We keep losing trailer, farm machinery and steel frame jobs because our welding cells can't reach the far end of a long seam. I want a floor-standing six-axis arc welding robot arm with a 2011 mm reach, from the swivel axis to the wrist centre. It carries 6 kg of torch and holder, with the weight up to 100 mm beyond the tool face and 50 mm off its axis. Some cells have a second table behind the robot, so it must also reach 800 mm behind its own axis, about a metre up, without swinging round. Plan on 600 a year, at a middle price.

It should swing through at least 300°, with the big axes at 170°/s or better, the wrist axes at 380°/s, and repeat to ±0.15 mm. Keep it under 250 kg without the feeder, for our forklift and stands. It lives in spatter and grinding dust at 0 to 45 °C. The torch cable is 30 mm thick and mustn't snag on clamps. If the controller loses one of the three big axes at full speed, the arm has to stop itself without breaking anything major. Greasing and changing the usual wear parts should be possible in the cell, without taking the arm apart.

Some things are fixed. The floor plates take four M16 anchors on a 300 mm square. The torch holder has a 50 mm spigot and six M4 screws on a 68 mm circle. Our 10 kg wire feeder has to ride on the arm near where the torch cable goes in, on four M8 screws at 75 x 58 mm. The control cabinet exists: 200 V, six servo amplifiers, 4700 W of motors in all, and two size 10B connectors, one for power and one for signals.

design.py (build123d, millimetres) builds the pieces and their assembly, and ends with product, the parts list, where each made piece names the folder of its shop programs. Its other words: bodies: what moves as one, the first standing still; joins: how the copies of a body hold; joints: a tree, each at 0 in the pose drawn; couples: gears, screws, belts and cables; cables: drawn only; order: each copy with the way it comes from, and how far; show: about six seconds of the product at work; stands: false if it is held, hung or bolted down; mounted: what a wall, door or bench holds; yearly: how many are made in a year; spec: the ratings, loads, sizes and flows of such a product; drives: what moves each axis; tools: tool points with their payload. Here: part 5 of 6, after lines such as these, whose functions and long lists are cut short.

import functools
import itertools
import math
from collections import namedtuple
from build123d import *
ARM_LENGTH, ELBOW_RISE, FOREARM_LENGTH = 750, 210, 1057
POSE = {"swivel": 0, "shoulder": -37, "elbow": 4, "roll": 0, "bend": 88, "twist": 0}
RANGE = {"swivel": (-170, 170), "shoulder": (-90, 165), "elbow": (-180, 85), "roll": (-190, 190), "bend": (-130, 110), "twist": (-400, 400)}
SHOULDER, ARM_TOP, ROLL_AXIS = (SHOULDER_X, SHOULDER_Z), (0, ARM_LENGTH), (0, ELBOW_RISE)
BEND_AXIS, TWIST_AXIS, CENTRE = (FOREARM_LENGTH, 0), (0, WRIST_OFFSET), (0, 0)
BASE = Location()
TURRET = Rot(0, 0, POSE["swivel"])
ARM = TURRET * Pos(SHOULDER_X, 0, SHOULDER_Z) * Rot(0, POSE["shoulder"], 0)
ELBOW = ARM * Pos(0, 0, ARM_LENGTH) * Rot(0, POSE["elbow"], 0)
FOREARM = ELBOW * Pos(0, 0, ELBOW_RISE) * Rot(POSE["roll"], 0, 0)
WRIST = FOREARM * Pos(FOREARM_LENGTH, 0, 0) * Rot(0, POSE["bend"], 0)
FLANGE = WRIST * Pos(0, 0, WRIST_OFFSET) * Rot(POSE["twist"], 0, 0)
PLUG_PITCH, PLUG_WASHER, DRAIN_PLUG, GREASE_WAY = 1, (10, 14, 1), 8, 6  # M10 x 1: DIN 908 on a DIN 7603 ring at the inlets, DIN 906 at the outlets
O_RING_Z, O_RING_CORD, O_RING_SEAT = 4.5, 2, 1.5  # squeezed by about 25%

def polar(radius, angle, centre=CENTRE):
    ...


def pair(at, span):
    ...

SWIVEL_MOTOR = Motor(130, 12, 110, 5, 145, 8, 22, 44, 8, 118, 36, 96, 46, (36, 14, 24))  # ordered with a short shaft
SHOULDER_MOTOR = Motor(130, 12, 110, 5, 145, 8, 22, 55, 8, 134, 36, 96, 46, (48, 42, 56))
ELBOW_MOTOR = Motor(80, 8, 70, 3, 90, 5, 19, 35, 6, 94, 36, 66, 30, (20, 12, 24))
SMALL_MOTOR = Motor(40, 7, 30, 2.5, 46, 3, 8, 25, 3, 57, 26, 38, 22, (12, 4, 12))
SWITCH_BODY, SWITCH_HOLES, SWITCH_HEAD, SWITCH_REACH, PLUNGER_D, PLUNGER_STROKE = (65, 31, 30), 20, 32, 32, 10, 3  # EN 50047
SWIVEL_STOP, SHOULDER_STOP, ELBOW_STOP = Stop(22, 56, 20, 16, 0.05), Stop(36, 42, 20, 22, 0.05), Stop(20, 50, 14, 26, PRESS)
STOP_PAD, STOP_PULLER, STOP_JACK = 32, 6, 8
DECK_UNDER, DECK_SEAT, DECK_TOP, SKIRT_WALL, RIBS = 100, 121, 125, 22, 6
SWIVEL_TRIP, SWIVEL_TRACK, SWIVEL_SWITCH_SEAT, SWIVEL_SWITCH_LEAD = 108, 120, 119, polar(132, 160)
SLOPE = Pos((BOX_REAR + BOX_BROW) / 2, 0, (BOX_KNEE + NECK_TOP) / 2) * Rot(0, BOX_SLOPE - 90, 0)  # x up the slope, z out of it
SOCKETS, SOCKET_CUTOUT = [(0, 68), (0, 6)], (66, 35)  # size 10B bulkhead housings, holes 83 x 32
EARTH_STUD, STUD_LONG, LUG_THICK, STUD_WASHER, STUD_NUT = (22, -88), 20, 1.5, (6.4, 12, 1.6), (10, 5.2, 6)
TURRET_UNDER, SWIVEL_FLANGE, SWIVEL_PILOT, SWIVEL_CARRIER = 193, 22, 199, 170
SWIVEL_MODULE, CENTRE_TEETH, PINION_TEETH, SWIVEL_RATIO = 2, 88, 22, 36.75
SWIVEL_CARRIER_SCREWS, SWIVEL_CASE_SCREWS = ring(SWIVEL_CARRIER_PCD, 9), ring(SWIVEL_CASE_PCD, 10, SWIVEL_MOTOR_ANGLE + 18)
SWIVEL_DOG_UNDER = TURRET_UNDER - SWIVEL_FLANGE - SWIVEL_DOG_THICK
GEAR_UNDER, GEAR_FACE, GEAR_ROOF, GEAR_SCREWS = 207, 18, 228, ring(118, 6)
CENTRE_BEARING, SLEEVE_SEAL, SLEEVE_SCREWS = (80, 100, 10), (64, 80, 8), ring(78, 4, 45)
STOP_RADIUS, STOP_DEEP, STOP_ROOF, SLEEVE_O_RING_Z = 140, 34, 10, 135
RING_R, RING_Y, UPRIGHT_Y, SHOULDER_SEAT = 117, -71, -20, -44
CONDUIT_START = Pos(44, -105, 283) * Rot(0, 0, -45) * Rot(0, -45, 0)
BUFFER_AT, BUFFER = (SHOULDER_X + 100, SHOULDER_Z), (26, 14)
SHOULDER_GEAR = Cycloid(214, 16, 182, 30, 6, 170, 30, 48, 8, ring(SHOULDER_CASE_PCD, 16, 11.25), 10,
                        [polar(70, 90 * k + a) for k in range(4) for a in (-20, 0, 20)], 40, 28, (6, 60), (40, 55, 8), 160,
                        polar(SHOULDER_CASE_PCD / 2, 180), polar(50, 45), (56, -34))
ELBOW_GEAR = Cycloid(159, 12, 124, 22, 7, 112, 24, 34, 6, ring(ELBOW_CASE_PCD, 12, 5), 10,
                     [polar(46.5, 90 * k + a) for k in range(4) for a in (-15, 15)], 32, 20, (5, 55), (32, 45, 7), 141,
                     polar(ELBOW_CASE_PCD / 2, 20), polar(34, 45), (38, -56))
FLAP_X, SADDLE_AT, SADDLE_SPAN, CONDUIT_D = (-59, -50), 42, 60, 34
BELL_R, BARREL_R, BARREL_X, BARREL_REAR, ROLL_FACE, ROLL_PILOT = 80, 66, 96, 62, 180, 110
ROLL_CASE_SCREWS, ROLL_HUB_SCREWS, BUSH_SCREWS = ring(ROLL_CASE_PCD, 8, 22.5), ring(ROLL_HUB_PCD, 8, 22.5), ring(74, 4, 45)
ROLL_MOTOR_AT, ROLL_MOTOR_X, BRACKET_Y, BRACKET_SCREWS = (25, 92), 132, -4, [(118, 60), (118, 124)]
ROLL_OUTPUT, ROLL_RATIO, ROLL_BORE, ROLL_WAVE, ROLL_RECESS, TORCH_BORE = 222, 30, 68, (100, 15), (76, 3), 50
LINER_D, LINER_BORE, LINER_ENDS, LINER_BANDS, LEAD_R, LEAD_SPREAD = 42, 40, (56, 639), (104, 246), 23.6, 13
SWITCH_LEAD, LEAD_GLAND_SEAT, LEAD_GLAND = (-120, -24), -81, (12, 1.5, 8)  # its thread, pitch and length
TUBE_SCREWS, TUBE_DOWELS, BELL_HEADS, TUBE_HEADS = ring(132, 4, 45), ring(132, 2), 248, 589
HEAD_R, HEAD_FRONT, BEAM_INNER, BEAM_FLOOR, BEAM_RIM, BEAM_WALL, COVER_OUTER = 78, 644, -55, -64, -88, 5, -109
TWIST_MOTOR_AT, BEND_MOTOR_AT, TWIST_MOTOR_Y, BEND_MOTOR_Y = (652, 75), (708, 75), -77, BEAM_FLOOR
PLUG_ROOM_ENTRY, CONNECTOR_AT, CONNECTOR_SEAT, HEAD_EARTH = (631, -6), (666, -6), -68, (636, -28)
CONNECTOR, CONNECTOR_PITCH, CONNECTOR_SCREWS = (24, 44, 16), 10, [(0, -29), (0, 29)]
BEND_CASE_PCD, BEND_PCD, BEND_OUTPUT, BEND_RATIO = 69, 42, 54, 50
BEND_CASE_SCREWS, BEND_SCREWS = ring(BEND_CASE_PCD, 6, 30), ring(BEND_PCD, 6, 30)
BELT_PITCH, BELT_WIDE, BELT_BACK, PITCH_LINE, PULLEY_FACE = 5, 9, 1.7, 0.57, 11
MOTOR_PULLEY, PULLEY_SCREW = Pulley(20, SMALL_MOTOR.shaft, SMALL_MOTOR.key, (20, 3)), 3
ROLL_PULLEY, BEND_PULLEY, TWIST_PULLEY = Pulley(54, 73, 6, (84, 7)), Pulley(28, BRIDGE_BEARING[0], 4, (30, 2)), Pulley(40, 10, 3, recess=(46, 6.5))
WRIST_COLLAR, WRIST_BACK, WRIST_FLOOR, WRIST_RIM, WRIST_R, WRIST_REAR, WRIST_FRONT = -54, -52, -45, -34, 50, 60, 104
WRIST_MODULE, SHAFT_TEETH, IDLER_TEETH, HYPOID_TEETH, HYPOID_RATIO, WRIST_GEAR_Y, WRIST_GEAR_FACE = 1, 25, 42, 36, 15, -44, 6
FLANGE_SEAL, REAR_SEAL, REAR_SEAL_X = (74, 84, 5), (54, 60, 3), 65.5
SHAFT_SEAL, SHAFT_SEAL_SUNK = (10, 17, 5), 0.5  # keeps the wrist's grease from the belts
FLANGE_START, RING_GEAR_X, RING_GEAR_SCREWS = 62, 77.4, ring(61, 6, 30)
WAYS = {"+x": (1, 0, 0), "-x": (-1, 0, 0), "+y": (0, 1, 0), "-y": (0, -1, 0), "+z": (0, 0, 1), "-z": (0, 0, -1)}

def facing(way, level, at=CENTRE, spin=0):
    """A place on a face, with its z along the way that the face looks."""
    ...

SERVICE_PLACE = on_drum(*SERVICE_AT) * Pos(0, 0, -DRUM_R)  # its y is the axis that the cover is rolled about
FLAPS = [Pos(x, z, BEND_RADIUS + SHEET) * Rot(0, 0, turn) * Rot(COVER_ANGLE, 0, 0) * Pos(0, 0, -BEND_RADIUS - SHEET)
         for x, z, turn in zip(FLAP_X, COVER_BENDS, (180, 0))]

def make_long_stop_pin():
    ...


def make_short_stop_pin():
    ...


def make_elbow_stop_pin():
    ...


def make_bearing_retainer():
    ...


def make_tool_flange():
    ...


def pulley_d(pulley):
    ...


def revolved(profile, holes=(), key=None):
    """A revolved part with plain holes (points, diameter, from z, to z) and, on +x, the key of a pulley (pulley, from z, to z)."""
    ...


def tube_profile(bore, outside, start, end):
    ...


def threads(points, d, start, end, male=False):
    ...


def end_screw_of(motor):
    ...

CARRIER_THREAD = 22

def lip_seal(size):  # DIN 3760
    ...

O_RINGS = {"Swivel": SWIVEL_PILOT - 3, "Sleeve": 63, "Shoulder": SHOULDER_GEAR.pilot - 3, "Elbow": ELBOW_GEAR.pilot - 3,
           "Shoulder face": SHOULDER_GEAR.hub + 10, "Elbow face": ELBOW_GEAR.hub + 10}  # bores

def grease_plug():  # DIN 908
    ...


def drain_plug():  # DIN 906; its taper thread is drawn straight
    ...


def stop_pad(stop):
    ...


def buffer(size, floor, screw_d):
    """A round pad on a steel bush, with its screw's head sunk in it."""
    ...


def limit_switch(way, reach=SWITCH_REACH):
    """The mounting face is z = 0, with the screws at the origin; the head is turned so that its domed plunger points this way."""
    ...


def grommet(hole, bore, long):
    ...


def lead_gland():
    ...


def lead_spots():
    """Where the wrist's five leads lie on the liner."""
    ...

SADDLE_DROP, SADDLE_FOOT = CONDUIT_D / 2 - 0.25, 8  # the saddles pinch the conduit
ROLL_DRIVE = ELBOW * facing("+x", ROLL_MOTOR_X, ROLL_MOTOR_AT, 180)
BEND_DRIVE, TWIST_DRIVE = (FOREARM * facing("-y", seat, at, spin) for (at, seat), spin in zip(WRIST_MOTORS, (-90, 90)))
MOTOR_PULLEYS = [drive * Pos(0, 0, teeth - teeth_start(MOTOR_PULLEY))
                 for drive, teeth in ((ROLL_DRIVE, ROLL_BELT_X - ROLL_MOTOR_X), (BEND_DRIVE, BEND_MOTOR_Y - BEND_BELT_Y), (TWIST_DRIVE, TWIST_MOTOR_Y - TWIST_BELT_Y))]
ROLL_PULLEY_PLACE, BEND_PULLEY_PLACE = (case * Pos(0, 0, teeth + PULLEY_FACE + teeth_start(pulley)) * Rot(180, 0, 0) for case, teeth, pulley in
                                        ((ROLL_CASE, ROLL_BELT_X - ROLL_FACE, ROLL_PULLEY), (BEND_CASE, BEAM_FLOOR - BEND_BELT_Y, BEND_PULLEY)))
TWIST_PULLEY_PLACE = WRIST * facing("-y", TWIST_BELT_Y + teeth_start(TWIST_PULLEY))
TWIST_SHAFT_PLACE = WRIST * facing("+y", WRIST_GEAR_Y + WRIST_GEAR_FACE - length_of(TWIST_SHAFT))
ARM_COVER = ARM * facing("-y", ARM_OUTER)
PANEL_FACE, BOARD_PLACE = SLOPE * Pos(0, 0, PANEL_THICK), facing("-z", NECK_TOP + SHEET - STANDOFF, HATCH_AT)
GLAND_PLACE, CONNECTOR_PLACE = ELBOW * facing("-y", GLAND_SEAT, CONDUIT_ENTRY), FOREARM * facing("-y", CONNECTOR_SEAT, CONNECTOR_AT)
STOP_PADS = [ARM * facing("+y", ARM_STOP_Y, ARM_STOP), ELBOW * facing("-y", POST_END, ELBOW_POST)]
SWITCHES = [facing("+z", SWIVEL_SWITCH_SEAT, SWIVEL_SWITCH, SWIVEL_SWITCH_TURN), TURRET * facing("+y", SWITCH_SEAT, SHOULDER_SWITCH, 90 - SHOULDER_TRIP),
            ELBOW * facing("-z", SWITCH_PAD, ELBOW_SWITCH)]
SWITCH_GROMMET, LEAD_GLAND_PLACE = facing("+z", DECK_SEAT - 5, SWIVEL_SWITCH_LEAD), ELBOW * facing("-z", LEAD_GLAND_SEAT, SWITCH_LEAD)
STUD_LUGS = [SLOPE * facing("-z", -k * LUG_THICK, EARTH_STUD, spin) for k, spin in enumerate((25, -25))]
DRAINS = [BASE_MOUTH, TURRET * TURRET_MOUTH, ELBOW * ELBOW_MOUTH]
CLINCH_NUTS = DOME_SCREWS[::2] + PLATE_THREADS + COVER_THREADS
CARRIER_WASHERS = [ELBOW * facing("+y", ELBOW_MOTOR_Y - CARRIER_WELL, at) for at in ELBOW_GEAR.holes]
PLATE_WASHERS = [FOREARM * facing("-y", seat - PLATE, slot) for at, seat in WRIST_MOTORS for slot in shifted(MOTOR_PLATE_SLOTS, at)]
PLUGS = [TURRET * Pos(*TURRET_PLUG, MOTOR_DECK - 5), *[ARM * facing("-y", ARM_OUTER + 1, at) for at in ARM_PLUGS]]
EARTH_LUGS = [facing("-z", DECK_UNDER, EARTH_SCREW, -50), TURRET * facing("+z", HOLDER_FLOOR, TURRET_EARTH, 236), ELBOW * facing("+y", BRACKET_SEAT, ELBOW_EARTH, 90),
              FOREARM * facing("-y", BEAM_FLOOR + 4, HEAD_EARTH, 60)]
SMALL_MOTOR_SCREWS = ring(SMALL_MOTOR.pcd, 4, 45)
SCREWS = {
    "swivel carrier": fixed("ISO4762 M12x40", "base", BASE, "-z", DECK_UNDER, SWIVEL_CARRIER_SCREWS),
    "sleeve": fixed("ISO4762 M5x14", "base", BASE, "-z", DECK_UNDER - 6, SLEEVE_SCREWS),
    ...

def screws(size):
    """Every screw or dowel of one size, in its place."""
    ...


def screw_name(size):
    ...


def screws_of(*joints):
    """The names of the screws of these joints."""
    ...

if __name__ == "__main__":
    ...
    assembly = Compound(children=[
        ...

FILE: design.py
        WRIST * facing("+x", WRIST_FRONT - 2, TWIST_AXIS) * make_bearing_retainer(),  # Bearing retainer-1
        WRIST * facing("+x", WRIST_FRONT + 4, TWIST_AXIS) * lip_seal(FLANGE_SEAL),  # Flange seal-1
        FLANGE * facing("+x", FLANGE_START) * make_tool_flange(),  # Tool flange-1
        TURRET * facing("-z", TURRET_UNDER + STOP_DEEP, (STOP_RADIUS, 0)) * make_long_stop_pin(),  # Long stop pin-1
        STOP_PADS[0] * Pos(0, 0, -SHOULDER_STOP.shank) * make_short_stop_pin(),  # Short stop pin-1
        STOP_PADS[1] * Pos(0, 0, -ELBOW_STOP.shank) * make_elbow_stop_pin(),  # Elbow stop pin-1
        STOP_PADS[0] * stop_pad(SHOULDER_STOP),  # Stop pad-1
        STOP_PADS[1] * stop_pad(ELBOW_STOP),  # Elbow stop pad-1
        TURRET * facing("+y", UPRIGHT_Y, BUFFER_AT) * buffer(BUFFER, BUFFER[1] / 2, 6),  # Buffer-1
        SWITCHES[0] * limit_switch("+z", SWIVEL_DOG_UNDER + PLUNGER_STROKE - SWIVEL_SWITCH_SEAT - SWITCH_BODY[2] / 2),  # Swivel switch-1
        SWITCHES[1] * limit_switch("-z"),  # Shoulder switch-1
        SWITCHES[2] * limit_switch("+y"),  # Elbow switch-1
        SWITCH_GROMMET * grommet(8, 4.5, 10),  # Switch grommet-1
        LEAD_GLAND_PLACE * lead_gland(),  # Lead gland-1
        *[place * drain_plug() for place in DRAINS],  # Drain plug
        *[place * revolved(tube_profile(PLUG_WASHER[0] + 0.2, PLUG_WASHER[1], 0, PLUG_WASHER[2])) for place in PLUGS],  # Plug washer
        *[place * Pos(0, 0, PLUG_WASHER[2]) * grease_plug() for place in PLUGS],  # Grease plug
        *screws("ISO4762 M3x8"),  # Cap screw M3x8
        *screws("ISO4762 M3x12"),  # Cap screw M3x12
        *screws("ISO4762 M3x16"),  # Cap screw M3x16
        *screws("ISO4762 M3x20"),  # Cap screw M3x20
        *screws("ISO4762 M4x10"),  # Cap screw M4x10
        *screws("ISO4762 M4x12"),  # Cap screw M4x12
        *screws("ISO4762 M4x14"),  # Cap screw M4x14
        *screws("ISO4762 M4x16"),  # Cap screw M4x16
        *screws("ISO4762 M4x20"),  # Cap screw M4x20
        *screws("ISO4762 M4x25"),  # Cap screw M4x25
        *screws("ISO4762 M4x35"),  # Cap screw M4x35
        *screws("ISO4762 M4x40"),  # Cap screw M4x40
        *screws("ISO4762 M5x14"),  # Cap screw M5x14
        *screws("ISO4762 M5x20"),  # Cap screw M5x20
        *screws("ISO4762 M5x25"),  # Cap screw M5x25
        *screws("ISO4762 M5x55"),  # Cap screw M5x55
        *screws("ISO4762 M6x14"),  # Cap screw M6x14
        *screws("ISO4762 M6x16"),  # Cap screw M6x16
        *screws("ISO4762 M6x20"),  # Cap screw M6x20
        *screws("ISO4762 M6x25"),  # Cap screw M6x25
        *screws("ISO4762 M6x30"),  # Cap screw M6x30
        *screws("ISO4762 M6x60"),  # Cap screw M6x60
        *screws("ISO4762 M8x25"),  # Cap screw M8x25
        *screws("ISO4762 M8x35"),  # Cap screw M8x35
        *screws("ISO4762 M10x30"),  # Cap screw M10x30
        *screws("ISO4762 M10x40"),  # Cap screw M10x40
        *screws("ISO4762 M10x45"),  # Cap screw M10x45
        *screws("ISO4762 M12x40"),  # Cap screw M12x40
        *screws("ISO10642 M3x8"),  # Countersunk screw M3x8
        *screws("ISO4026 M3x5"),  # Set screw M3x5
        *screws("ISO4026 M5x5"),  # Set screw M5x5
        *screws("ISO4026 M8x8"),  # Set screw M8x8
        *screws("ISO4017 M5x8"),  # Hex screw M5x8
        *screws("ISO4017 M6x8"),  # Hex screw M6x8
        *screws("ISO7380 M3x6"),  # Button screw M3x6
        *screws("ISO7380 M3x8"),  # Button screw M3x8
        *screws("ISO7380 M4x8"),  # Button screw M4x8
        *screws("ISO7380 M5x10"),  # Button screw M5x10
        *screws("ISO7380 M5x12"),  # Button screw M5x12
        *screws("ISO2338 6x16"),  # Dowel 6x16
        *screws("DIAMOND 3x8"),  # Diamond pin 3x8
        *screws("DIAMOND 6x14"),  # Diamond pin 6x14
        *screws("DIAMOND 6x16"),  # Diamond pin 6x16
        *screws("DIAMOND 8x20"),  # Diamond pin 8x20
    ])


# ================================================================ the product
WHITE, DARK, BLACK, STEEL, ALLOY, SILVER = "#e9e9e5 paint", "#33342f paint", "black paint", "steel", "aluminium", "#b9bcc2 paint"
# The five A356 links (upper arm, elbow housing, forearm tube and head, wrist body) leave the foundry heat treated to T6
IRON, CAST, THIN, BAR, GEAR_STEEL = "ductile iron", "aluminium A356", "steel DC01", "aluminium 6061-T6", "case-hardening steel 16MnCr5"
SOFT_STEEL, PULLEYS = "structural steel S355", ["Motor pulley", "Roll pulley", "Bend pulley", "Twist pulley"]
MADE = {"Base": (IRON, DARK), "Bottom plate": (THIN, "zinc steel"), "Connector box": (CAST, DARK), "Connector panel": (THIN, DARK),
        "Battery lid": (THIN, "zinc steel"), "Battery board": ("FR4", "green plastic"),
        "Index plate": ("mild steel S235", "zinc steel"), "Cable sleeve": ("steel C45", STEEL), "Centre gear": ("alloy steel 42CrMo4", STEEL), "Turret": (IRON, DARK),
        "Turret lid": (THIN, "zinc steel"), "Lifting plate": ("mild steel S235", DARK), "Swivel pinion": (GEAR_STEEL, STEEL), "Upper arm": (CAST, WHITE),
        "Shoulder dog": ("mild steel S235", WHITE), "Elbow dog": ("mild steel S235", WHITE),
        "Arm cover": (THIN, WHITE), "Elbow housing": (CAST, WHITE), "Elbow plate": ("aluminium 5052-H32", WHITE), "Roll cover": ("aluminium 5052-H32", WHITE),
        "Elbow dome": (CAST, WHITE), "Entry bush": ("acetal (POM)", "white plastic"), "Motor bracket": (THIN, "zinc steel"), "Motor pulley": (BAR, ALLOY),
        "Belt guard": (THIN, "zinc steel"), "Roll pulley": (BAR, ALLOY), "Roll hub": ("steel C45", STEEL), "Cable liner": ("aluminium 6063-T6", ALLOY), "Forearm tube": (CAST, WHITE),
        "Forearm head": (CAST, WHITE), "Belt cover": (CAST, WHITE), "Guide loop": ("acetal (POM)", "#ddd3a8 plastic"), "Motor plate": (THIN, "zinc steel"),
        "Nose bush": ("acetal (POM)", "white plastic"), "Bend pulley": (BAR, ALLOY), "Twist pulley": (BAR, ALLOY), "Wrist body": (CAST, WHITE),
        "Wrist plate": ("aluminium 5052-H32", WHITE), "Wrist cap": (BAR, WHITE), "Twist shaft": (GEAR_STEEL, STEEL), "Idler pin": (GEAR_STEEL, STEEL),
        "Idler spacer": (BAR, ALLOY),
        "Idler gear": (GEAR_STEEL, STEEL), "Wrist gear": (GEAR_STEEL, STEEL), "Bearing retainer": (BAR, WHITE), "Tool flange": ("alloy steel 42CrMo4", "blackened steel"),
        "Swivel dog": ("mild steel S235", "zinc steel"), "Long stop pin": ("steel C45", "zinc steel"), "Short stop pin": (SOFT_STEEL, "zinc steel"),
        "Elbow stop pin": (SOFT_STEEL, "zinc steel"), "Service cover": (THIN, DARK), "Switch plate": ("mild steel S235", "zinc steel"), "Guard sleeve": (BAR, ALLOY),
        "Bearing bridge": (BAR, ALLOY), **{f"{pulley} ring": (THIN, "zinc steel") for pulley in PULLEYS}}


def bought(name, grams, finish=STEEL, material="steel", **more):
    return {"bought": name, "grams": grams, "finish": finish, "material": material, **more}


def fastener(size):
    standard, numbers = size.split()
    if standard == "DIAMOND":
        return {"bought": f"diamond dowel pin {numbers}, hardened, its press-fit shank ground to r6", "finish": STEEL, "material": "steel"}
    return {"bought": size, "finish": "zinc steel"}


def servo(axis, watts, motor, grams, finish=BLACK):
    """The four parts of one motor, which is bought whole."""
    # The small motors are ordered with their flange holes tapped; catalogue motors have plain ones there
    name = f"AC servo motor 200 V {watts} W with thermal protector, 24 V brake and absolute encoder"
    tapped = {"threads": threads(SMALL_MOTOR_SCREWS, motor.screw, 0, -motor.flange)} if motor == SMALL_MOTOR else {}
    end = {"threads": threads([CENTRE], end_screw_of(motor), motor.shaft_long, motor.shaft_long - 20)} if end_screw_of(motor) else {}
    return {f"{axis} stator": bought(name, 0.56 * grams, BLACK, **tapped), f"{axis} rotor": bought(name, 0.2 * grams, **end),
            f"{axis} brake": bought(name, 0.19 * grams, finish), f"{axis} encoder": bought(name, 0.05 * grams, finish, "aluminium")}


def cycloid(axis, gear, rating, grams):
    # All reducers have catalogue ratings, but their flanges and ratios are made to order for these castings
    name = f"cycloidal reducer {rating} N m, {gear.ratio}:1, with angular contact bearings"
    return {f"{axis} reducer case": bought(name, 0.2 * grams), f"{axis} input gear": bought(name, 0.03 * grams),
            f"{axis} reducer carrier": bought(name, 0.77 * grams, threads=threads(gear.holes, gear.screw, -gear.reach, CARRIER_THREAD - gear.reach))}


def seal(size, kind="DIN 3760"):
    return bought("rotary shaft seal {} {} x {} x {}".format(kind, *size), round(0.0015 * (size[1]**2 - size[0]**2) * size[2]), "black rubber", "rubber NBR")


def timing_belt(driver, driver_at, driven, driven_at):
    span, step = math.dist(driver_at, driven_at), (pulley_d(driven) - pulley_d(driver)) / 2
    teeth = round((2 * span + step**2 / span) / BELT_PITCH + (driver.teeth + driven.teeth) / 2)
    return bought(f"timing belt HTD {teeth * BELT_PITCH}-5M-{BELT_WIDE}", teeth // 6, "black rubber", "rubber CR")


SWIVEL_UNIT = f"hollow cycloidal reducer 980 N m, {SWIVEL_RATIO}:1, with angular contact bearings"
# Size 40 has a pitch circle of 102 and a flexible bearing of 75 x 100, whose cam leaves the bore of 68
ROLL_UNIT = f"large-bore strain wave reducer size 40, {ROLL_RATIO}:1, bore {ROLL_BORE}, with crossed roller bearing and sealed input bearings"
BEND_UNIT = f"hollow strain wave reducer size 17, {BEND_RATIO}:1, with crossed roller bearing"  # its input has no bearings of its own
HYPOID_UNIT = f"hypoid reducer set, ground and lapped, {HYPOID_RATIO}:1"
PIECES = {
    **{name: {"folder": name.lower().replace(" ", "_"), "material": material, "finish": finish, **({"set": True} if name in PULLEYS else {})}
       for name, (material, finish) in MADE.items()},
    # Screws at the reducers are class 12.9, torqued to the reducer maker's values for aluminium where they go into it; every screw has thread locker, and
    # the set screws that plug grease ports have sealant, neither of which is drawn
    **{screw_name(group.size): fastener(group.size) for group in SCREWS.values()},
    **servo("Swivel", 1600, SWIVEL_MOTOR, 9000), **servo("Shoulder", 2000, SHOULDER_MOTOR, 10500), **servo("Elbow", 750, ELBOW_MOTOR, 3200, SILVER),
    **servo("Roll", 150, SMALL_MOTOR, 800), **servo("Wrist", 100, SMALL_MOTOR, 700),
    **cycloid("Shoulder", SHOULDER_GEAR, 1225, 14500), **cycloid("Elbow", ELBOW_GEAR, 412, 5800),
    "Swivel reducer case": bought(SWIVEL_UNIT, 8200),
    "Swivel reducer carrier": bought(SWIVEL_UNIT, 11000, threads=threads(SWIVEL_CARRIER_SCREWS, 12, DECK_SEAT, DECK_SEAT + 24)),
    "Swivel reducer input": bought(SWIVEL_UNIT, 2200, threads=threads(GEAR_SCREWS, 6, GEAR_UNDER, 196)),
    "Roll reducer case": bought(ROLL_UNIT, 1450), "Roll wave generator": bought(ROLL_UNIT, 700),
    "Roll reducer output": bought(ROLL_UNIT, 1250, threads=threads(ROLL_HUB_SCREWS, 6, ROLL_OUTPUT - ROLL_FACE, ROLL_OUTPUT - ROLL_FACE - 12)),
    "Bend reducer case": bought(BEND_UNIT, 220), "Bend wave generator": bought(BEND_UNIT, 90),
    "Bend reducer output": bought(BEND_UNIT, 200, threads=threads(BEND_SCREWS, 4, BEAM_FLOOR - WRIST_BACK, BEAM_FLOOR - WRIST_BACK + 10)),
    "Hypoid pinion": bought(HYPOID_UNIT, 18), "Hypoid ring gear": bought(HYPOID_UNIT, 270, threads=threads(RING_GEAR_SCREWS, 3, WRIST_FRONT - 10, WRIST_FRONT - 21)),
    "Centre bearing inner": bought("ball bearing 6816, 80 x 100 x 10", 60), "Centre bearing outer": bought("ball bearing 6816, 80 x 100 x 10", 90),
    "Flange bearing inner": bought("crossed roller bearing 70 x 86 x 8", 40), "Flange bearing outer": bought("crossed roller bearing 70 x 86 x 8", 60),
    **{f"Roll bearing {name}": bought("ball bearing 6813 2RS, 65 x 85 x 10", grams) for name, grams in (("inner", 52), ("outer", 76))},
    **{f"Bridge bearing {name}": bought("ball bearing 6805 2RS N, with snap ring groove, 25 x 37 x 7", grams) for name, grams in (("inner", 9), ("outer", 13))},
    **{f"Shaft bearing {name}": bought("ball bearing 6800 2RS, 10 x 19 x 5", grams) for name, grams in (("inner", 2), ("outer", 3.5))},
    **{f"Input bearing {name}": bought("ball bearing 6700 2RS, 10 x 15 x 4", grams) for name, grams in (("inner", 0.8), ("outer", 1.2))},
    **{f"Pinion bearing {name}": bought("angular contact ball bearing 719/8, 8 x 19 x 6", grams) for name, grams in (("inner", 2.5), ("outer", 4.5))},
    "Pinion shim": bought("shim ring DIN 988 8 x 14 x 0.3", 0.25), "Ring shim": bought("shim ring 81 x 86 x 0.3", 1.5), "Shaft shim": bought("shim ring 10 x 13 x 0.5", 0.2),
    "Thrust ring": bought("light spiral retaining ring of flat wire for a 25 shaft, 0.5 thick", 0.7, material="spring steel"),
    "Snap ring": bought("bearing snap ring ISO 464 for a 37 outer ring, 0.85 thick", 1.6, material="spring steel"),
    "Input ring": bought("light spiral retaining ring of flat wire for a 15 bore, 0.5 thick", 0.25, material="spring steel"),
    "Twist key": bought("parallel key DIN 6885 A 3 x 3 x 8", 0.5), "Washer": {"bought": "ISO7089 M10", "finish": "zinc steel"},
    "Bracket washer": {"bought": "ISO7089 M5", "finish": "zinc steel"}, "Plate washer": {"bought": "ISO7089 M4", "finish": "zinc steel"},
    "Gear bearing inner": {"bought": "BEARING 688"}, "Gear bearing outer": {"bought": "BEARING 688"},
    "Sleeve seal": seal(SLEEVE_SEAL), "Shoulder seal": seal(SHOULDER_GEAR.seal), "Elbow seal": seal(ELBOW_GEAR.seal), "Shaft seal": seal(SHAFT_SEAL, "with garter spring,"),
    "Flange seal": seal(FLANGE_SEAL, "slim, without spring,"), "Rear seal": seal(REAR_SEAL, "slim, without spring,"),
    # Liquid gasket seals the flange of motor 1, the wrist plate, the wrist cap and the carriers' faces round the grease ways, and a seal washer
    # each input gear's screw; they are not drawn
    **{f"{name} O-ring": {"bought": f"ORING {bore}x{O_RING_CORD}", "material": "rubber NBR"} for name, bore in O_RINGS.items()},
    "Roll belt": timing_belt(MOTOR_PULLEY, ROLL_MOTOR_AT, ROLL_PULLEY, ROLL_AXIS), "Bend belt": timing_belt(MOTOR_PULLEY, BEND_MOTOR_AT, BEND_PULLEY, BEND_AXIS),
    "Twist belt": timing_belt(MOTOR_PULLEY, TWIST_MOTOR_AT, TWIST_PULLEY, BEND_AXIS),
    "Power socket": bought("200 V supply inlet: heavy-duty connector, size 10B bulkhead housing, modular 40 A and 10 A contacts", 260, SILVER, "aluminium"),
    "Signal socket": bought("24 V and 5 V supply inlet: heavy-duty connector, size 10B bulkhead housing, 42 signal contacts", 240, SILVER, "aluminium"),
    "Earth terminal": bought(f"earth terminal M6 x {STUD_LONG} with toothed washer", 48, "nickel", "brass", threads=threads([CENTRE], 6, 0, -STUD_LONG, True)),
    "Stud lug": bought("earth ring terminal M6, toothed", 1.4, "nickel", "copper"),
    "Stud washer": {"bought": "ISO7089 M6", "finish": "zinc steel"}, "Stud nut": {"bought": "ISO4032 M6", "finish": "zinc steel"},
    "Standoff": {"bought": "STANDOFF M3x8"}, "Clinch nut": {"bought": "CLINCH M4"},
    "Lamp nut": bought("panel nut M12 x 1", 6, "nickel", "brass", threads=[{**threads([CENTRE], 12, 0, 6)[0], "pitch": 1}]),
    "Servo lamp": bought("LED indicator lamp 24 V 0.5 W, amber, M12", 18, "#e0b818 plastic", "PC", threads=[{**threads([CENTRE], 12, 0, -20, True)[0], "pitch": 1}]),
    **{f"{axis} switch": bought(f"limit switch EN 50047, 24 V, two contacts with positive opening at 2 mm, domed side plunger, head turned to the {side}",
                                90, "dark grey plastic", "PBT")
       for axis, side in (("Swivel", "front"), ("Shoulder", "back"), ("Elbow", "side"))},  # plunger and body are drawn as one, at rest
    **{name: bought(f"urethane stop sleeve {stop.tip} x {STOP_PAD} x {stop.long}", grams, "#e6e2cf plastic", "TPU")
       for name, stop, grams in (("Stop pad", SHOULDER_STOP, 13), ("Elbow stop pad", ELBOW_STOP, 20))},  # switches and stops act only beyond the ranges
    "Buffer": bought("urethane buffer 26 x 14 on a steel bush", 16, "black plastic", "TPU"),
    # Fresh grease goes in at a reducer's grease plug, and pushes the old out at its drain plug
    "Drain plug": bought("taper screw plug DIN 906 M10 x 1", 3, threads=[{**threads([CENTRE], 10, 0, -DRAIN_PLUG, True)[0], "pitch": PLUG_PITCH}]),
    "Grease plug": bought("screw plug DIN 908 M10 x 1", 7, WHITE, threads=[{**threads([CENTRE], 10, 0, -8, True)[0], "pitch": PLUG_PITCH}]),
    "Plug washer": bought("sealing ring DIN 7603 A {} x {} x {}".format(*PLUG_WASHER), 0.65, "copper", "copper"),
    "Switch grommet": bought("lead grommet 8 x 4.5", 1, "black rubber", "rubber EPDM"), "Wrist grommet": bought("lead grommet 18 x 13.5", 2, "black rubber", "rubber EPDM"),
    "Lead gland": bought("cable gland M12 x 1.5 for leads of 3 to 6.5", 4, "white plastic", "PA6",
                         threads=[{**threads([CENTRE], LEAD_GLAND[0], 0, -LEAD_GLAND[2], True)[0], "pitch": LEAD_GLAND[1]}]),
    "Wrist connector": bought("connector frame with four keyed, latched plugs: two of 6 contacts 250 V 5 A, two of 7 signal contacts", 28, "black plastic", "PBT"),
    "Liner band": bought("low-profile cable tie 5 x 200", 1, "black plastic", "PA6", flexible=True),
    "Conduit gland": bought("flanged locking fitting for corrugated conduit 34", 24, "white plastic", "PA6"),
    "Lead grommet": bought("cable entry grommet 40 x 29", 6, "black rubber", "rubber EPDM"),
    "Cable clamp": bought("lined cable clamp 27 on a foot", 34, "zinc steel"), "Elbow clamp": bought("lined cable clamp 19 on a foot", 22, "zinc steel"),
    "Conduit clamp": bought("lined cable clamp 34 on a swivel post", 54, "black paint"),
    "Earth lug": bought("earth ring terminal M5, toothed", 1, "nickel", "copper"),
    "Conduit saddle": bought("conduit saddle clamp 34 with two M5 threads", 30, "zinc steel", threads=threads(pair(CENTRE, SADDLE_SPAN), 5, 0, -SADDLE_FOOT))}


def one(*pieces):
    """Copy names; a piece without a number is its first copy."""
    return [name if name[-1].isdigit() and "-" in name[-3:] else name + "-1" for name in pieces]


def motor_case(axis, copy=1):
    return [f"{axis} {part}-{copy}" for part in ("stator", "brake", "encoder")]


WASHERS, NUTS = [f"Washer-{k + 1}" for k in range(len(CARRIER_WASHERS))], [f"Clinch nut-{k + 1}" for k in range(len(CLINCH_NUTS))]
PIN_SEATS = {"Base": ["swivel carrier dowel"], "Turret": ["swivel case dowel", "shoulder carrier dowel"], "Upper arm": ["shoulder case dowel", "elbow case dowel"],
             "Elbow housing": ["elbow carrier dowel", "roll case dowel"], "Roll hub": ["roll hub dowel", "bell dowel"],
             "Forearm head": ["head dowel", "bend case dowel"], "Wrist body": ["wrist dowel"]}
BODIES = {
    "base": one("Base"),
    "turret": one("Turret", "Turret lid", "Lifting plate", "Swivel reducer case", "Swivel O-ring", "Centre bearing outer", "Sleeve seal", "Shoulder seal",
                  "Shoulder reducer carrier", "Shoulder face O-ring", "Long stop pin-1", "Swivel dog", "Buffer", "Shoulder switch", "Grease plug-1", "Plug washer-1",
                  "Drain plug-2", "Conduit clamp", "Lead grommet-1", "Lead grommet-2", "Earth lug-2")
              + motor_case("Swivel") + motor_case("Shoulder"),
    "centre gear": one("Centre gear", "Swivel reducer input", "Centre bearing inner"),
    "swivel rotor": one("Swivel rotor", "Swivel pinion"),
    "shoulder rotor": one("Shoulder rotor", "Shoulder input gear"),
    "upper arm": one("Upper arm", "Arm cover", "Conduit saddle-1", "Conduit saddle-2", "Shoulder reducer case", "Shoulder O-ring", "Elbow reducer case", "Elbow O-ring",
                     "Grease plug-2", "Grease plug-3", "Plug washer-2", "Plug washer-3", "Short stop pin", "Stop pad-1", "Shoulder dog", "Elbow dog"),
    "elbow": one("Elbow housing", "Elbow reducer carrier", "Elbow seal", "Elbow plate", "Roll cover", "Elbow dome", "Entry bush", "Conduit gland", "Servo lamp-1",
                 "Servo lamp-2", "Lamp nut-1", "Lamp nut-2", "Motor bracket", "Belt guard", "Roll belt", "Roll reducer case", "Elbow stop pin", "Elbow stop pad",
                 "Elbow switch", "Lead gland", "Elbow face O-ring", "Earth lug-3", "Drain plug-3", "Elbow clamp",
                 "Roll bearing outer", "Guard sleeve", "Cable liner", "Liner band-1", "Liner band-2", "Bracket washer-1", "Bracket washer-2", *WASHERS, *NUTS)
             + motor_case("Elbow") + motor_case("Roll"),
    "elbow rotor": one("Elbow rotor", "Elbow input gear"),
    "roll rotor": one("Roll rotor", "Motor pulley-1", "Motor pulley ring-1"),
    "roll generator": one("Roll wave generator", "Roll pulley", "Roll pulley ring"),
    "forearm": one("Forearm tube", "Roll reducer output", "Roll hub", "Roll bearing inner", "Forearm head", "Nose bush", "Belt cover", "Guide loop", "Motor plate-1",
                   "Motor plate-2", "Bend belt", "Twist belt", "Bend reducer case", "Bearing bridge", "Bridge bearing outer", "Wrist grommet", "Wrist connector", "Earth lug-4",
                   "Snap ring", *[f"Plate washer-{k + 1}" for k in range(len(PLATE_WASHERS))])
               + motor_case("Wrist", 1) + motor_case("Wrist", 2),
    "bend rotor": one("Wrist rotor-1", "Motor pulley-2", "Motor pulley ring-2"),
    "twist rotor": one("Wrist rotor-2", "Motor pulley-3", "Motor pulley ring-3"),
    "bend generator": one("Bend wave generator", "Bend pulley", "Bend pulley ring", "Shaft bearing outer-2", "Bridge bearing inner", "Input bearing outer",
                          "Thrust ring", "Input ring"),
    "wrist": one("Wrist body", "Bend reducer output", "Wrist plate", "Wrist cap", "Shaft bearing outer-1", "Idler pin", "Idler spacer", "Gear bearing inner",
                 "Pinion bearing outer-1", "Pinion bearing outer-2", "Flange bearing outer", "Ring shim", "Bearing retainer", "Flange seal", "Rear seal", "Shaft seal"),
    "twist shaft": one("Twist shaft", "Twist key", "Twist pulley", "Twist pulley ring", "Shaft shim", "Shaft bearing inner-1", "Shaft bearing inner-2", "Input bearing inner"),
    "idler": one("Idler gear", "Gear bearing outer"),
    "hypoid pinion": one("Hypoid pinion", "Wrist gear", "Pinion bearing inner-1", "Pinion bearing inner-2", "Pinion shim-1", "Pinion shim-2"),
    "flange": one("Tool flange", "Hypoid ring gear", "Flange bearing inner")}


def spot(frame, *at):
    return [round(v, 3) for v in (frame * Pos(*at)).position]


def heading(frame, way):
    return [round(v, 6) for v in (frame * Pos(*WAYS.get(way, way))).position - frame.position]


def hinge(name, on, moves, frame, way, at=(0, 0, 0)):
    limits = {"range": [end - POSE[name] for end in RANGE[name]]} if name in RANGE else {}
    return {"name": name, "type": "hinge", "on": on, "moves": moves, "at": spot(frame, *at), "axis": heading(frame, way), **limits}


def put(copies, frame, way, travel=60):
    return {"put": one(*copies), "from": heading(frame, way), "travel": travel}


def screw_in(*joints):
    """One step for each joint's screws or dowels, along their own axis."""
    return [put(screws_of(joint), SCREWS[joint].places[0], "+z", int(SCREWS[joint].size.split("x")[1]) + 2) for joint in joints]


def swing_in(joint):
    """The screws beside the forearm tube come in from above and below, and then go along their axis."""
    steps = []
    for name, place, (_, high) in zip(screws_of(joint), SCREWS[joint].places, TUBE_SCREWS):
        steps.append({"put": [name], "path": [heading(place, (0, 0, 27)), heading(FOREARM, (0, 0, math.copysign(60, high)))]})
    return steps


def group(name, steps, frame, way, travel):
    return [{"group": name, "steps": steps}, {"put": ["@" + name], "from": heading(frame, way), "travel": travel}]


def first(*copies):
    return {"put": one(*copies)}


def whole_motor(axis, copy=1):
    return motor_case(axis, copy) + [f"{axis} rotor-{copy}"]


def rings(bearing, copy=1):
    return [f"{bearing} inner-{copy}", f"{bearing} outer-{copy}"]


def flanged(pulley, copy, place, frame, way, travel):
    """A pulley is pushed through its ring and its lip is rolled; then it goes on its shaft."""
    return group(f"{pulley.lower()} {copy}", [first(f"{pulley} ring-{copy}"), put([f"{pulley}-{copy}"], place, "-z", 10)], frame, way, travel)


def small_drive(name, axis, copy, frame, mount, pulley):
    return [first(*whole_motor(axis, copy)), put([mount], frame, "+z", 30), *screw_in(name + " motor"),
            *flanged("Motor pulley", pulley, frame, frame, "+z", 25), *screw_in(name + " motor pulley")]


ORDER = [
    first("Base"), *group("swivel switch", [first("Switch plate"), put(["Swivel switch"], BASE, "+z"), *screw_in("swivel switch")], BASE, "+z", 100),
    put(["Switch grommet"], BASE, "+z", 100), *screw_in("switch plate", "swivel carrier dowel", "drum"), put(["Drain plug-1"], DRAINS[0], "+z", 20),
    *group("turret", [
        first("Turret"), put(["Sleeve seal", "Long stop pin-1"], TURRET, "-z", 70), put(["Drain plug-2"], DRAINS[1], "+z", 20),
        *screw_in("swivel case dowel", "shoulder carrier dowel", "jacking thread"),
        *group("swivel reducer", [first("Swivel reducer case", "Swivel reducer carrier", "Swivel reducer input"), put(["Swivel O-ring"], TURRET, "+z", 30),
                                  put(["Sleeve O-ring"], TURRET, "-z", 30),
                                  put(["Centre gear"], TURRET, "+z"), *screw_in("centre gear"), put(rings("Centre bearing"), TURRET, "+z", 20)], TURRET, "-z", 80),
        *screw_in("swivel case"), put(["Swivel dog"], TURRET, "-z"), *screw_in("swivel dog")], BASE, "+z", 120),
    *screw_in("swivel carrier"), put(["Cable sleeve"], BASE, "-z", 260), *screw_in("sleeve"), put(["Plug washer-1"], TURRET, "+z"), put(["Grease plug-1"], TURRET, "+z"),
    put(["Cable clamp", "Earth lug"], BASE, "-z", 120), put(["Conduit clamp", "Lead grommet-1", "Lead grommet-2", "Earth lug-2"], TURRET, "+z", 80),
    *screw_in("cable clamp", "base earth", "conduit clamp", "turret earth"),
    *group("swivel motor", [first(*whole_motor("Swivel")), put(["Swivel pinion"], TURRET, "-z", 45), *screw_in("pinion")], TURRET, "+z", 120), *screw_in("swivel motor"),
    put(["Shoulder seal"], TURRET, "+y"), put(["Shoulder face O-ring"], TURRET, "-y"),
    *group("upper arm", [
        first("Upper arm"), put(["Short stop pin"], ARM, "+y"), *screw_in("shoulder case dowel", "elbow case dowel"),
        *group("shoulder reducer", [first("Shoulder reducer case", "Shoulder reducer carrier"), put(["Shoulder O-ring"], ARM, "-y")], ARM, "+y", 70), *screw_in("shoulder case"),
        *group("elbow reducer", [first("Elbow reducer case", "Elbow reducer carrier"), put(["Elbow O-ring"], ARM, "-y")], ARM, "+y", 70), *screw_in("elbow case"),
        put(["Shoulder dog", "Elbow dog", "Stop pad-1"], ARM, "+y"), *screw_in("shoulder dog", "elbow dog"),
        put(["Plug washer-2", "Plug washer-3"], ARM, "-y"), put(["Grease plug-2", "Grease plug-3"], ARM, "-y"), *screw_in("air bleed")], TURRET, "-y", 120),
    *screw_in("shoulder carrier"),
    *group("shoulder motor", [first(*whole_motor("Shoulder")), put(["Shoulder input gear"], TURRET, "-y"), *screw_in("shoulder input")], TURRET, "+y", 130),
    *screw_in("shoulder motor"), put(["Buffer", "Shoulder switch"], TURRET, "+y"), *screw_in("buffer", "shoulder switch"),

    *group("elbow", [
        first("Elbow housing"), put(["Elbow stop pin"], ELBOW, "-y"), put(["Elbow seal"], ELBOW, "+y", 130),
        put(["Guard sleeve"], ELBOW, "+x", 80), put(rings("Roll bearing"), ELBOW, "+x", 130), *screw_in("brow threads", "support threads"),
        put(["Conduit gland", "Servo lamp-1", "Elbow stop pad", "Elbow face O-ring"], ELBOW, "-y"), put(["Drain plug-3"], DRAINS[2], "+z", 20),
        *screw_in("gland", "elbow carrier dowel", "roll case dowel"), put(["Lamp nut-1", "Earth lug-3", "Elbow clamp"], ELBOW, "+y", 130), *screw_in("elbow earth", "elbow clamp"),
        put(["Elbow switch", "Lead gland"], ELBOW, "-z"), *screw_in("elbow switch"),
        *group("roll reducer", [first("Roll reducer case", "Roll reducer output", "Roll wave generator"),
                                *flanged("Roll pulley", 1, ROLL_PULLEY_PLACE, ELBOW, "-x", 30), *screw_in("roll pulley")],
               ELBOW, "+x", 100), *screw_in("roll case"), put(["Belt guard"], ELBOW, "+y", 100),
        *group("roll motor", small_drive("roll", "Roll", 1, ROLL_DRIVE, "Motor bracket", 1), ELBOW, "+y", 100),
        {"put": ["Roll belt-1"], "in_place": "wound"}, put(["Bracket washer-1", "Bracket washer-2"], ELBOW, "+y", 100), *screw_in("motor bracket")], ELBOW, "+y", 100),
    put(WASHERS, ELBOW, "+y", 130), *screw_in("elbow carrier"),
    *group("elbow motor", [first(*whole_motor("Elbow")), put(["Elbow input gear"], ELBOW, "-y"), *screw_in("elbow input")], ELBOW, "+y", 200), *screw_in("elbow motor"),
    *group("roll hub", [first("Roll hub"), *screw_in("roll hub dowel", "bell dowel")], FOREARM, "+x", 140), *screw_in("roll hub"),
    *group("liner", [first("Cable liner"), {"put": ["Liner band-1", "Liner band-2"], "in_place": "tied"}, put(["Entry bush"], ELBOW, "-x", 30)], ELBOW, "-x", 600),
    *screw_in("entry bush"), put(["Forearm tube"], FOREARM, "+x", 470), *swing_in("bell"), *screw_in("tube dowel"),
    *group("head", [
        first("Forearm head"), put(["Nose bush"], FOREARM, "-x"), put(["Guide loop"], FOREARM, "+y"), put(["Wrist grommet", "Wrist connector", "Earth lug-4"], FOREARM, "-y"),
        *screw_in("guide loop", "connector", "forearm earth", "head dowel", "bend case dowel"),
        # On the bench the reducer stands by its generator on a mandrel, which passes the output's open bore and bears on the floor of the input bearing's seat
        *group("bend reducer", [first("Bend wave generator", "Bend reducer case", "Bend reducer output"),
                                *flanged("Bend pulley", 1, BEND_PULLEY_PLACE, FOREARM, "-y", 40), *screw_in("bend pulley"),
                                put(rings("Bridge bearing"), FOREARM, "-y", 20), {"put": ["Thrust ring-1"], "in_place": "wound"},
                                put(rings("Shaft bearing", 2), FOREARM, "-y", 20), put(rings("Input bearing"), FOREARM, "+y", 20),
                                {"put": ["Input ring-1"], "in_place": "wound"}, put(["Shaft seal"], FOREARM, "+y", 20)],
               FOREARM, "-y", 60), *screw_in("bend case"),
        *group("wrist", [
            first("Wrist body"), put(rings("Shaft bearing", 1), WRIST, "-y"), put(["Idler pin"], WRIST, "+y", 110), put(["Rear seal", "Ring shim"], WRIST, "+x"),
            *screw_in("wrist dowel", "wrist inlet", "wrist outlet", "wrist clip"),
            *group("hypoid pinion", [first("Hypoid pinion"), *[put(copies, WRIST, "-y", 30) for copies in (
                ["Pinion shim-2"], rings("Pinion bearing", 2), ["Wrist gear"], ["Pinion shim-1"], rings("Pinion bearing", 1))]], WRIST, "-y", 50),
            put(["Wrist cap"], WRIST, "-y"), *screw_in("wrist cap"),
            *group("flange", [first("Tool flange"), *group("retainer", [first("Bearing retainer"), put(["Flange seal"], WRIST, "+x")], WRIST, "-x", 60),
                              put(rings("Flange bearing"), WRIST, "-x"), put(["Hypoid ring gear"], WRIST, "-x"), *screw_in("ring gear")], WRIST, "+x", 60),
            *screw_in("retainer")], FOREARM, "+y", 60),
        *screw_in("wrist"), put(["Twist shaft"], WRIST, "+y", 160),
        *group("idler", [first("Idler gear"), put(rings("Gear bearing"), WRIST, "+y", 20)], WRIST, "+y", 100), put(["Idler spacer"], WRIST, "+y", 100),
        put(["Wrist plate"], WRIST, "+y", 100), *screw_in("wrist plate"),
        *group("bend motor", small_drive("bend", "Wrist", 1, BEND_DRIVE, "Motor plate-1", 2), FOREARM, "-y", 150),
        {"put": ["Bend belt-1"], "in_place": "wound"}, put(["Plate washer-1", "Plate washer-2"], FOREARM, "-y"), *screw_in("bend motor plate"),
        put(["Bearing bridge"], FOREARM, "-y"), *screw_in("bridge"), {"put": ["Snap ring-1"], "in_place": "opened"},
        put(["Shaft shim"], FOREARM, "-y"), put(["Twist key"], TWIST_SHAFT_PLACE, "+x", 10),
        *flanged("Twist pulley", 1, TWIST_PULLEY_PLACE, FOREARM, "-y", 60), *screw_in("twist pulley"),
        *group("twist motor", small_drive("twist", "Wrist", 2, TWIST_DRIVE, "Motor plate-2", 3), FOREARM, "-y", 150),
        {"put": ["Twist belt-1"], "in_place": "wound"}, put(["Plate washer-3", "Plate washer-4"], FOREARM, "-y"), *screw_in("twist motor plate")], FOREARM, "+x", 60),
    *swing_in("head"), put(["Belt cover"], FOREARM, "-y"), *screw_in("belt cover"),
    *group("elbow plate", [first("Elbow plate"), put(["Servo lamp-2"], ELBOW, "+y"), put(["Lamp nut-2", *NUTS[:4]], ELBOW, "-y")], ELBOW, "+y", 100),
    *group("roll cover", [first("Roll cover"), put(NUTS[4:], ELBOW, "-y")], ELBOW, "+y", 60),
    *screw_in("elbow plate", "roll cover", "clip threads"), put(["Elbow dome"], ELBOW, "+y"), *screw_in("dome", "dome top"),
    *group("arm cover", [first("Arm cover"), *[put([f"Conduit saddle-{k + 1}"], ARM_COVER * flap, "-z") for k, flap in enumerate(FLAPS)],
                         *[put(screws_of("saddles")[2 * k:2 * k + 2], ARM_COVER * flap, "+z", 12) for k, flap in enumerate(FLAPS)]], ARM, "-y", 80), *screw_in("arm cover"),
    {"put": ["Turret lid-1"], "path": [[0, 0, 3], [-260, 0, 0]]}, *screw_in("turret lid"), put(["Lifting plate"], TURRET, "+y"), *screw_in("lifting plate"),
    put(["Index plate"], BASE, "+x"), *screw_in("index plate"), put(["Connector box"], BASE, "-x"), *screw_in("connector box"),
    *group("panel", [first("Connector panel"), put(["Power socket", "Signal socket", "Earth terminal"], SLOPE, "+z"), *screw_in("sockets"),
                     *[put([copy], SLOPE, "-z", 20) for copy in ("Stud lug-1", "Stud lug-2", "Stud washer", "Stud nut")]], SLOPE, "+z", 60), *screw_in("panel"),
    put(["Service cover"], SERVICE_PLACE, "+z", 30), *screw_in("service cover front", "service cover rear"),
    *group("battery", [first("Battery lid"), put([f"Standoff-{k + 1}" for k in range(4)], BASE, "+z"), put(["Battery board"], BASE, "-z"), *screw_in("board")], BASE, "+z", 60),
    *screw_in("battery lid"), put(["Bottom plate"], BASE, "-z"), *screw_in("bottom plate")]

def route(*legs):
    """A way in the product's frame: each leg is a body, its frame, and points on it."""
    return [(body, (frame * Pos(*at)).position) for body, frame, *points in legs for at in points]


def abreast(way, across, up):
    """A way beside another; the offset is carried along it without twist."""
    side, laid = Vector(0, 1, 0), []
    for k, (body, at) in enumerate(way):
        along = (way[min(k + 1, len(way) - 1)][1] - way[max(k - 1, 0)][1]).normalized()
        side = (side - along * side.dot(along)).normalized()
        laid.append((body, at + side * across + along.cross(side) * up))
    return laid


def cable(d, finish, way):
    return {"d": d, "finish": finish, "through": [[body, [round(v, 2) for v in at]] for body, at in way]}


RISER = route(("base", BASE, (-205, 0, 68), (-140, 0, 56), (-92, 0, 54), (-60, 0, 54), (-20, 0, 70), (0, 0, 112)), ("turret", TURRET, (2, 0, 215)))
TO_CONDUIT = route(("turret", TURRET, (-10, -2, 252), (-42, -14, 266), (-66, -46, 265), (-56, -75, 262), (-28, -81, 258), (2, -80, 258), (24, -86, 264)))
IN_SADDLES = [(0, along, -SADDLE_DROP) for along in (SADDLE_AT - 22, SADDLE_AT, SADDLE_AT + 22)]
CONDUIT = route(("turret", TURRET * CONDUIT_START, (-10, 0, 0), (0, 0, 0), (12, 0, 0)), ("turret", TURRET, (72, -128, 312), (109, -154, 326), (147, -184, 331)),
                ("upper arm", ARM, (-30, -217, -67), (4, -247, -51), (28, -265, -15), (36, -266, 32), (26, -251, 76), (3, -224, 108), (-26, -193, 132), (-49, -166, 163)),
                ("upper arm", ARM_COVER * FLAPS[0], *IN_SADDLES[::-1]),
                ("upper arm", ARM, (-58, -123, 280), (-57, -123, 330), (-52, -123, 570), (-51, -123, 615)), ("upper arm", ARM_COVER * FLAPS[1], *IN_SADDLES),
                ("upper arm", ARM, (-42, -168, 736), (-14, -192, 775)),
                ("elbow", ELBOW, (29, -203, 51), (78, -193, 70), (118, -161, 85), (141, -114, 98), (146, -74, 102), (146, -52, 102)))
IN_ELBOW = route(("elbow", ELBOW, (139, -29, 100), (122, -19, 98), (112, -19, 98), (103, -19, 98)))
TRUNK = RISER + TO_CONDUIT + CONDUIT + IN_ELBOW
TO_PLUG_ROOM = route(("forearm", FOREARM, (598, -35, -4), (614, -38, -6), (627, -47, -6), *[(PLUG_ROOM_ENTRY[0], y, PLUG_ROOM_ENTRY[1]) for y in (-57, -64)]))
SPIRAL_R, SPIRAL_X, SPIRAL_TURN, SPIRAL_STEPS = 36, (275, 565), -450, 10
POWER, SIGNAL, THIN_LEAD, EARTH = "black rubber", "dark grey rubber", "grey rubber", "green-yellow rubber"


def lead(d, finish, socket, pin, in_riser, in_trunk, *tail):
    """A lead from its contacts in a socket of the panel, at its place in the riser's bundle and perhaps the trunk's, to its plug."""
    u, v = SOCKETS[socket][0] + pin[0], SOCKETS[socket][1] + pin[1]
    way = abreast(RISER, *in_riser) + (abreast(TRUNK, *in_trunk)[len(RISER):] if in_trunk else [])
    return cable(d, finish, route(("base", PANEL_FACE, (u, v, -14), (u - 4, 0.9 * v, -44))) + way + route(*tail))


def through_roll(place, in_grommet):
    """One of the five leads that are banded to the liner on both sides of the guard sleeve. A loose spiral round the liner then takes up the roll, and they enter the plug room."""
    y, z = lead_spots()[place]
    legs = [("elbow", ELBOW, (91, 0.5 * y - 13, 124), (90, y - 4, 152), (93, y, ELBOW_RISE + z - 11), *[(x, y, ELBOW_RISE + z) for x in (103, 112, 130, 180, 230, 244, 253)])]
    for step in range(SPIRAL_STEPS + 1):
        share = step / SPIRAL_STEPS
        y, z = polar(min(SPIRAL_R, LEAD_R + 3 + 4 * step), 10 * (place - 2) - 90 + SPIRAL_TURN * share)
        x = SPIRAL_X[0] + (SPIRAL_X[1] - SPIRAL_X[0]) * share
        legs.append(("elbow", ELBOW, (x, y, ELBOW_RISE + z)) if share < 0.5 else ("forearm", FOREARM, (x, y, z)))
    return legs + [("forearm", BASE, *[at for _, at in abreast(TO_PLUG_ROOM, *in_grommet)])]


def plug_in(way):
    """The last of a harness lead, up to one of the wrist connector's four plugs."""
    across = (way - 1.5) * CONNECTOR_PITCH
    return "forearm", CONNECTOR_PLACE, (-31, 0.5 * across, 5), (-CONNECTOR[0] / 2 - 8, across, 9.5)


def motor_lead(d, finish, way, *start):
    """A wrist motor's own lead: out between the two motors, and into the far side of the connector."""
    across = (way - 1.5) * CONNECTOR_PITCH
    return cable(d, finish, route(("forearm", FOREARM, *start), ("forearm", CONNECTOR_PLACE, (31 - 2 * way, across + 14, 8 + way), (23, across + 2, 9), (CONNECTOR[0] / 2, across, 9))))


# Rails, all from the controller's cabinet: 3 x 200 V from six amplifiers; 24 V 4 A for brakes, lamps and overrun switches; 5 V 1 A for the encoders.
# The battery board gives 3.6 V 0.3 mA to the encoders' turn counters. The cabinet's two-channel stop circuit (stop buttons, gate, enabling switch,
# the three overrun switches) opens the amplifiers' contactor and the brake rail.
#   axis       amplifier, rated / peak   brake    power socket, lead with brake pair   signal socket, serial encoder input
#   swivel     1:  9 / 27 A              0.8 A    4 x 2.5 + 2 x 0.5 mm2                1: three screened pairs, one of them the battery's
#   shoulder   2: 11 / 33 A              0.8 A    4 x 2.5 + 2 x 0.5 mm2                2
#   elbow      3:  4 / 12 A              0.4 A    4 x 1 + 2 x 0.5 mm2                  3
#   roll       4:  1.4 / 4.2 A           0.3 A    6 x 0.35 mm2                         4
#   bend       5:  1.1 / 3.3 A           0.3 A    6 x 0.35 mm2                         5
#   twist      6:  1.1 / 3.3 A           0.3 A    6 x 0.35 mm2                         6
# Overrun switches: one contact in each channel, 4 x 0.35 mm2, linked in series at the signal socket. Lamps: the servo-on output, 40 mA, 2 x 0.35 mm2.
# Earth: from the terminal to the power socket, and on to base, turret, elbow and forearm head; each motor has its own core.
# Only sheathed leads in the conduit pass the upper arm. Fuses and the earth leakage breaker are in the cabinet.
# Each lead is drawn as one round cable, without the plug at its motor, and the brakes share one return contact in the power socket
CABLES = [
    cable(CONDUIT_D, "black rubber", CONDUIT),
    lead(10, POWER, 0, (-22, 0), (-7.5, -2.5), None, ("turret", TURRET, (2, 10, 252), (-30, 4, 270), (-64, 36, 268), (-76, 80, 284), (-73, 108, 318), (-72, 110, 344))),
    lead(10, POWER, 0, (-10, 0), (0, 8), None, ("turret", TURRET, (-4, 0, 252), (30, -2, 269), (66, 8, 278), (92, 48, 312), (110, 74, 330), (136, 80, 332))),
    lead(8, POWER, 0, (2, 0), (1, -1), (5.5, 0.5), ("elbow", ELBOW, (82, -17, 78), (68, -10, 30), (60, 10, -28), (36, 42, -52), (10, 54, -47))),
    lead(5, POWER, 0, (12, 0), (-1.5, -7), (-1, 2.5), ("elbow", ELBOW, (86, -16, 106), (81, -4, 126), (82, 14, 133), (82, 25, 116))),
    lead(5, POWER, 0, (20, 6), (3.5, -7), (3, 6), *through_roll(1, (-2.5, 2)), plug_in(1)),
    lead(5, POWER, 0, (20, -6), (10.5, 0), (-0.5, -2.5), *through_roll(3, (2.5, 2)), plug_in(2)),
    lead(4.5, SIGNAL, 1, (-26, 0), (10, 5), None, ("turret", TURRET, (0, 16, 252), (-24, 15, 269), (-52, 36, 270), (-78, 60, 300), (-82, 76, 390), (-74, 89, 420))),
    lead(4.5, SIGNAL, 1, (-19, 0), (7, 8.5), None, ("turret", TURRET, (-2, 8, 252), (30, 6, 273), (62, 16, 284), (86, 70, 306), (104, 150, 326), (133, 170, 332))),
    lead(4.5, SIGNAL, 1, (-12, 0), (1, -11), (-6.5, -3.5), ("elbow", ELBOW, (84, -12, 80), (74, 2, 30), (56, 40, -26), (40, 90, -42), (13, 114, -46))),
    lead(4.5, SIGNAL, 1, (-5, 0), (8, -7), (-3, -6.5), ("elbow", ELBOW, (60, -16, 106), (42, 0, 113), (39, 16, 114))),
    lead(4.5, SIGNAL, 1, (2, 0), (5.5, 3.5), (-5, 5), *through_roll(0, (-3.5, -2.5)), plug_in(0)),
    lead(4.5, SIGNAL, 1, (9, 0), (-5.5, -9.5), (-7, 1), *through_roll(4, (3.5, -2.5)), plug_in(3)),
    motor_lead(5, POWER, 1, (685, -19, 75), (684, -48, 73), (683, -68, 62), (686, -76, 38)),
    motor_lead(5, POWER, 2, (675, -32, 75), (677, -52, 74), (680, -72, 64), (683, -81, 40)),
    motor_lead(4.5, SIGNAL, 0, (685, 19, 70), (684, -4, 62), (684, -50, 61), (684, -68, 54), (690, -76, 34)),
    motor_lead(4.5, SIGNAL, 3, (675, 6, 70), (677, -14, 62), (678, -50, 62), (680, -70, 55), (683, -76, 40)),
    lead(4.5, THIN_LEAD, 1, (15, 6), (-10, 4), None,
         ("turret", TURRET, (-2, -10, 252), (24, -13, 270), (42, -13, 272), (54, -12, 300), (34, -12, 460), (20, -26, 500), (28, -40, 523), (48.5, -41, 531))),
    lead(4.5, THIN_LEAD, 1, (15, -6), (7, -3), (1.5, -7),
         ("elbow", ELBOW, (80, -18, 84), (20, -10, 60), (-50, -8, 44), (-66, -14, 0), (-104, -22, -32)), ("elbow", LEAD_GLAND_PLACE, *[(0, 0, z) for z in (-22, -8, 8, 22)]),
         ("elbow", ELBOW, (-108, -26, -122), (-84, -30, -119), (-64, -33, -104), (-47, -33, -101))),
    cable(4.5, THIN_LEAD, route(("base", PANEL_FACE, (22, 0, -14), (18, 4, -44)), ("base", BASE, (-205, 26, 66), (-165, 44, 40), (-132, 48, 42)),
                                ("base", SWITCH_GROMMET, (0, 0, -46), (0, 0, -26), (0, 0, -10), (0, 0, 2)), ("base", SWITCHES[0], (-70, -12, 15), (-47, 0, 15)))),
    lead(3.5, THIN_LEAD, 1, (21, 6), (-6, 3.5), (5, -5.5), ("elbow", ELBOW, (80, -22, 84), (20, -18, 62), (-90, -8, 50), (-122, -14, 47), (-127, -30, 46))),
    cable(3.5, THIN_LEAD, route(("elbow", ELBOW, (-127, -30, 43), (-132, 10, 36), (-127, 50, 46)))),
    cable(6, THIN_LEAD, route(("base", PANEL_FACE, (26, 0, -14), (22, -6, -34)), ("base", BASE, (-262, -26, 96), (-262, -62, 44), (-256, -96, 70), (-250, -60, 116), (-249, -44, 152)))),
    cable(5, EARTH, route(("base", STUD_LUGS[0], (0, -12, 3)), ("base", PANEL_FACE, (30, -54, -28), (24, 30, -40), (26, 58, -32), (27, 68, -14)))),
    cable(5, EARTH, route(("base", STUD_LUGS[1], (0, -12, 3)), ("base", PANEL_FACE, (12, -60, -38)), ("base", BASE, (-225, -30, 84), (-170, 10, 86), (-100, 30, 80), (-60, 44, 80)),
                          ("base", EARTH_LUGS[0], (0, -12, 3)))),
    cable(4, EARTH, route(("base", EARTH_LUGS[0], (0, -12, 3)), ("base", BASE, (-68, 50, 82), (-98, 34, 64), (-112, 8, 56))) + abreast(RISER, -7.2, 7.5)[2:]
          + route(("turret", TURRET, (-22, -6, 262), (-60, -36, 262), (-84, -76, 244)), ("turret", EARTH_LUGS[1], (0, -12, 3)))),
    cable(3.5, EARTH, route(("turret", EARTH_LUGS[1], (0, -12, 3)), ("turret", TURRET, (-58, -98, 252))) + abreast(TRUNK, -1.5, 7.5)[len(RISER + TO_CONDUIT) - 3:]
          + route(("elbow", ELBOW, (80, -12, 80), (20, -2, 56), (-50, 4, 40)), ("elbow", EARTH_LUGS[2], (0, -12, 3)))),
    cable(3.5, EARTH, route(("elbow", EARTH_LUGS[2], (0, -12, 3)), ("elbow", ELBOW, (-48, 8, 44), (20, -4, 62), (76, -8, 92)), *through_roll(2, (0, -4.5)),
                            ("forearm", FOREARM, (636, -76, -16), (646, -72, -28)), ("forearm", EARTH_LUGS[3], (0, -12, 3))))]

SWIVEL_GEARING = SWIVEL_RATIO * CENTRE_TEETH / PINION_TEETH
ROLL_GEARING = ROLL_RATIO * ROLL_PULLEY.teeth / MOTOR_PULLEY.teeth
BEND_GEARING = BEND_RATIO * BEND_PULLEY.teeth / MOTOR_PULLEY.teeth
TWIST_GEARING = HYPOID_RATIO * HYPOID_TEETH / SHAFT_TEETH * TWIST_PULLEY.teeth / MOTOR_PULLEY.teeth


def drive(joint, axis, copy, watts, gearing, speed, bears, **more):
    """The motors give their power at 3000 rpm and three times that torque at their peak, and the gearing passes on 80%;
    the amplifier limits this to what the gearing bears, rated and at its peak."""
    given = 0.8 * gearing * watts / (3000 * math.pi / 30)
    return {"joint": joint, "by": [f"{axis} stator-{copy}", f"{axis} rotor-{copy}"], "rated": round(min(given, bears[0]), 1), "peak": round(min(3 * given, bears[1])),
            "speed": speed, "brake": True, **more}


def couple(follows, driver, *between, **how):
    return {"follows": follows, "drive": driver, "between": one(*between), **how}


def move(seconds, **angles):
    return {"move": {joint: angle - POSE[joint] for joint, angle in angles.items()}, "seconds": seconds}


product = {
    "name": "Six-axis arc welding robot, 6 kg, 2011 mm",
    "yearly": 600,
    "pieces": PIECES,
    "bodies": {body: copies + screws_of(*[joint for joint, screwed in SCREWS.items() if screwed.body == body]) for body, copies in BODIES.items()},
    "joins": [[*one(a, b), "press"] for a, b in [
        ("Centre bearing inner", "Centre gear"), ("Sleeve seal", "Turret"), ("Shoulder seal", "Turret"), ("Elbow seal", "Elbow housing"),
        ("Flange seal", "Bearing retainer"), ("Rear seal", "Wrist body"), ("Idler pin", "Wrist body"), ("Roll bearing outer", "Elbow housing"),
        ("Gear bearing inner", "Idler pin"), ("Gear bearing outer", "Idler gear"), ("Wrist gear", "Hypoid pinion"), ("Pinion bearing inner-1", "Hypoid pinion"),
        ("Pinion bearing inner-2", "Hypoid pinion"), ("Shaft bearing outer-1", "Wrist body"), ("Shaft bearing outer-2", "Bend wave generator"),
        ("Bridge bearing inner", "Bend wave generator"), ("Input bearing outer", "Bend wave generator"), ("Shaft seal", "Bend reducer output"),
        ("Long stop pin", "Turret"), ("Elbow stop pin", "Elbow housing"), ("Short stop pin", "Upper arm"), ("Stop pad", "Short stop pin"), ("Elbow stop pad", "Elbow stop pin"),
        ("Switch grommet", "Base"), ("Guard sleeve", "Elbow housing"), ("Cable liner", "Entry bush"), ("Wrist grommet", "Forearm head"), ("Nose bush", "Forearm head"),
        *[(pin, seat) for seat, joints in PIN_SEATS.items() for pin in screws_of(*joints)],
        *[(nut, "Elbow plate") for nut in NUTS[:4]], *[(nut, "Roll cover") for nut in NUTS[4:]], *[(f"Standoff-{k + 1}", "Battery lid") for k in range(4)]]]
             + [[f"Liner band-{k + 1}", "Cable liner-1", "clamp"] for k in range(len(LINER_BANDS))]
             + [[f"{pulley}-{k + 1}", f"{pulley} ring-{k + 1}", "stake"] for pulley in PULLEYS for k in range(len(MOTOR_PULLEYS) if pulley == "Motor pulley" else 1)],
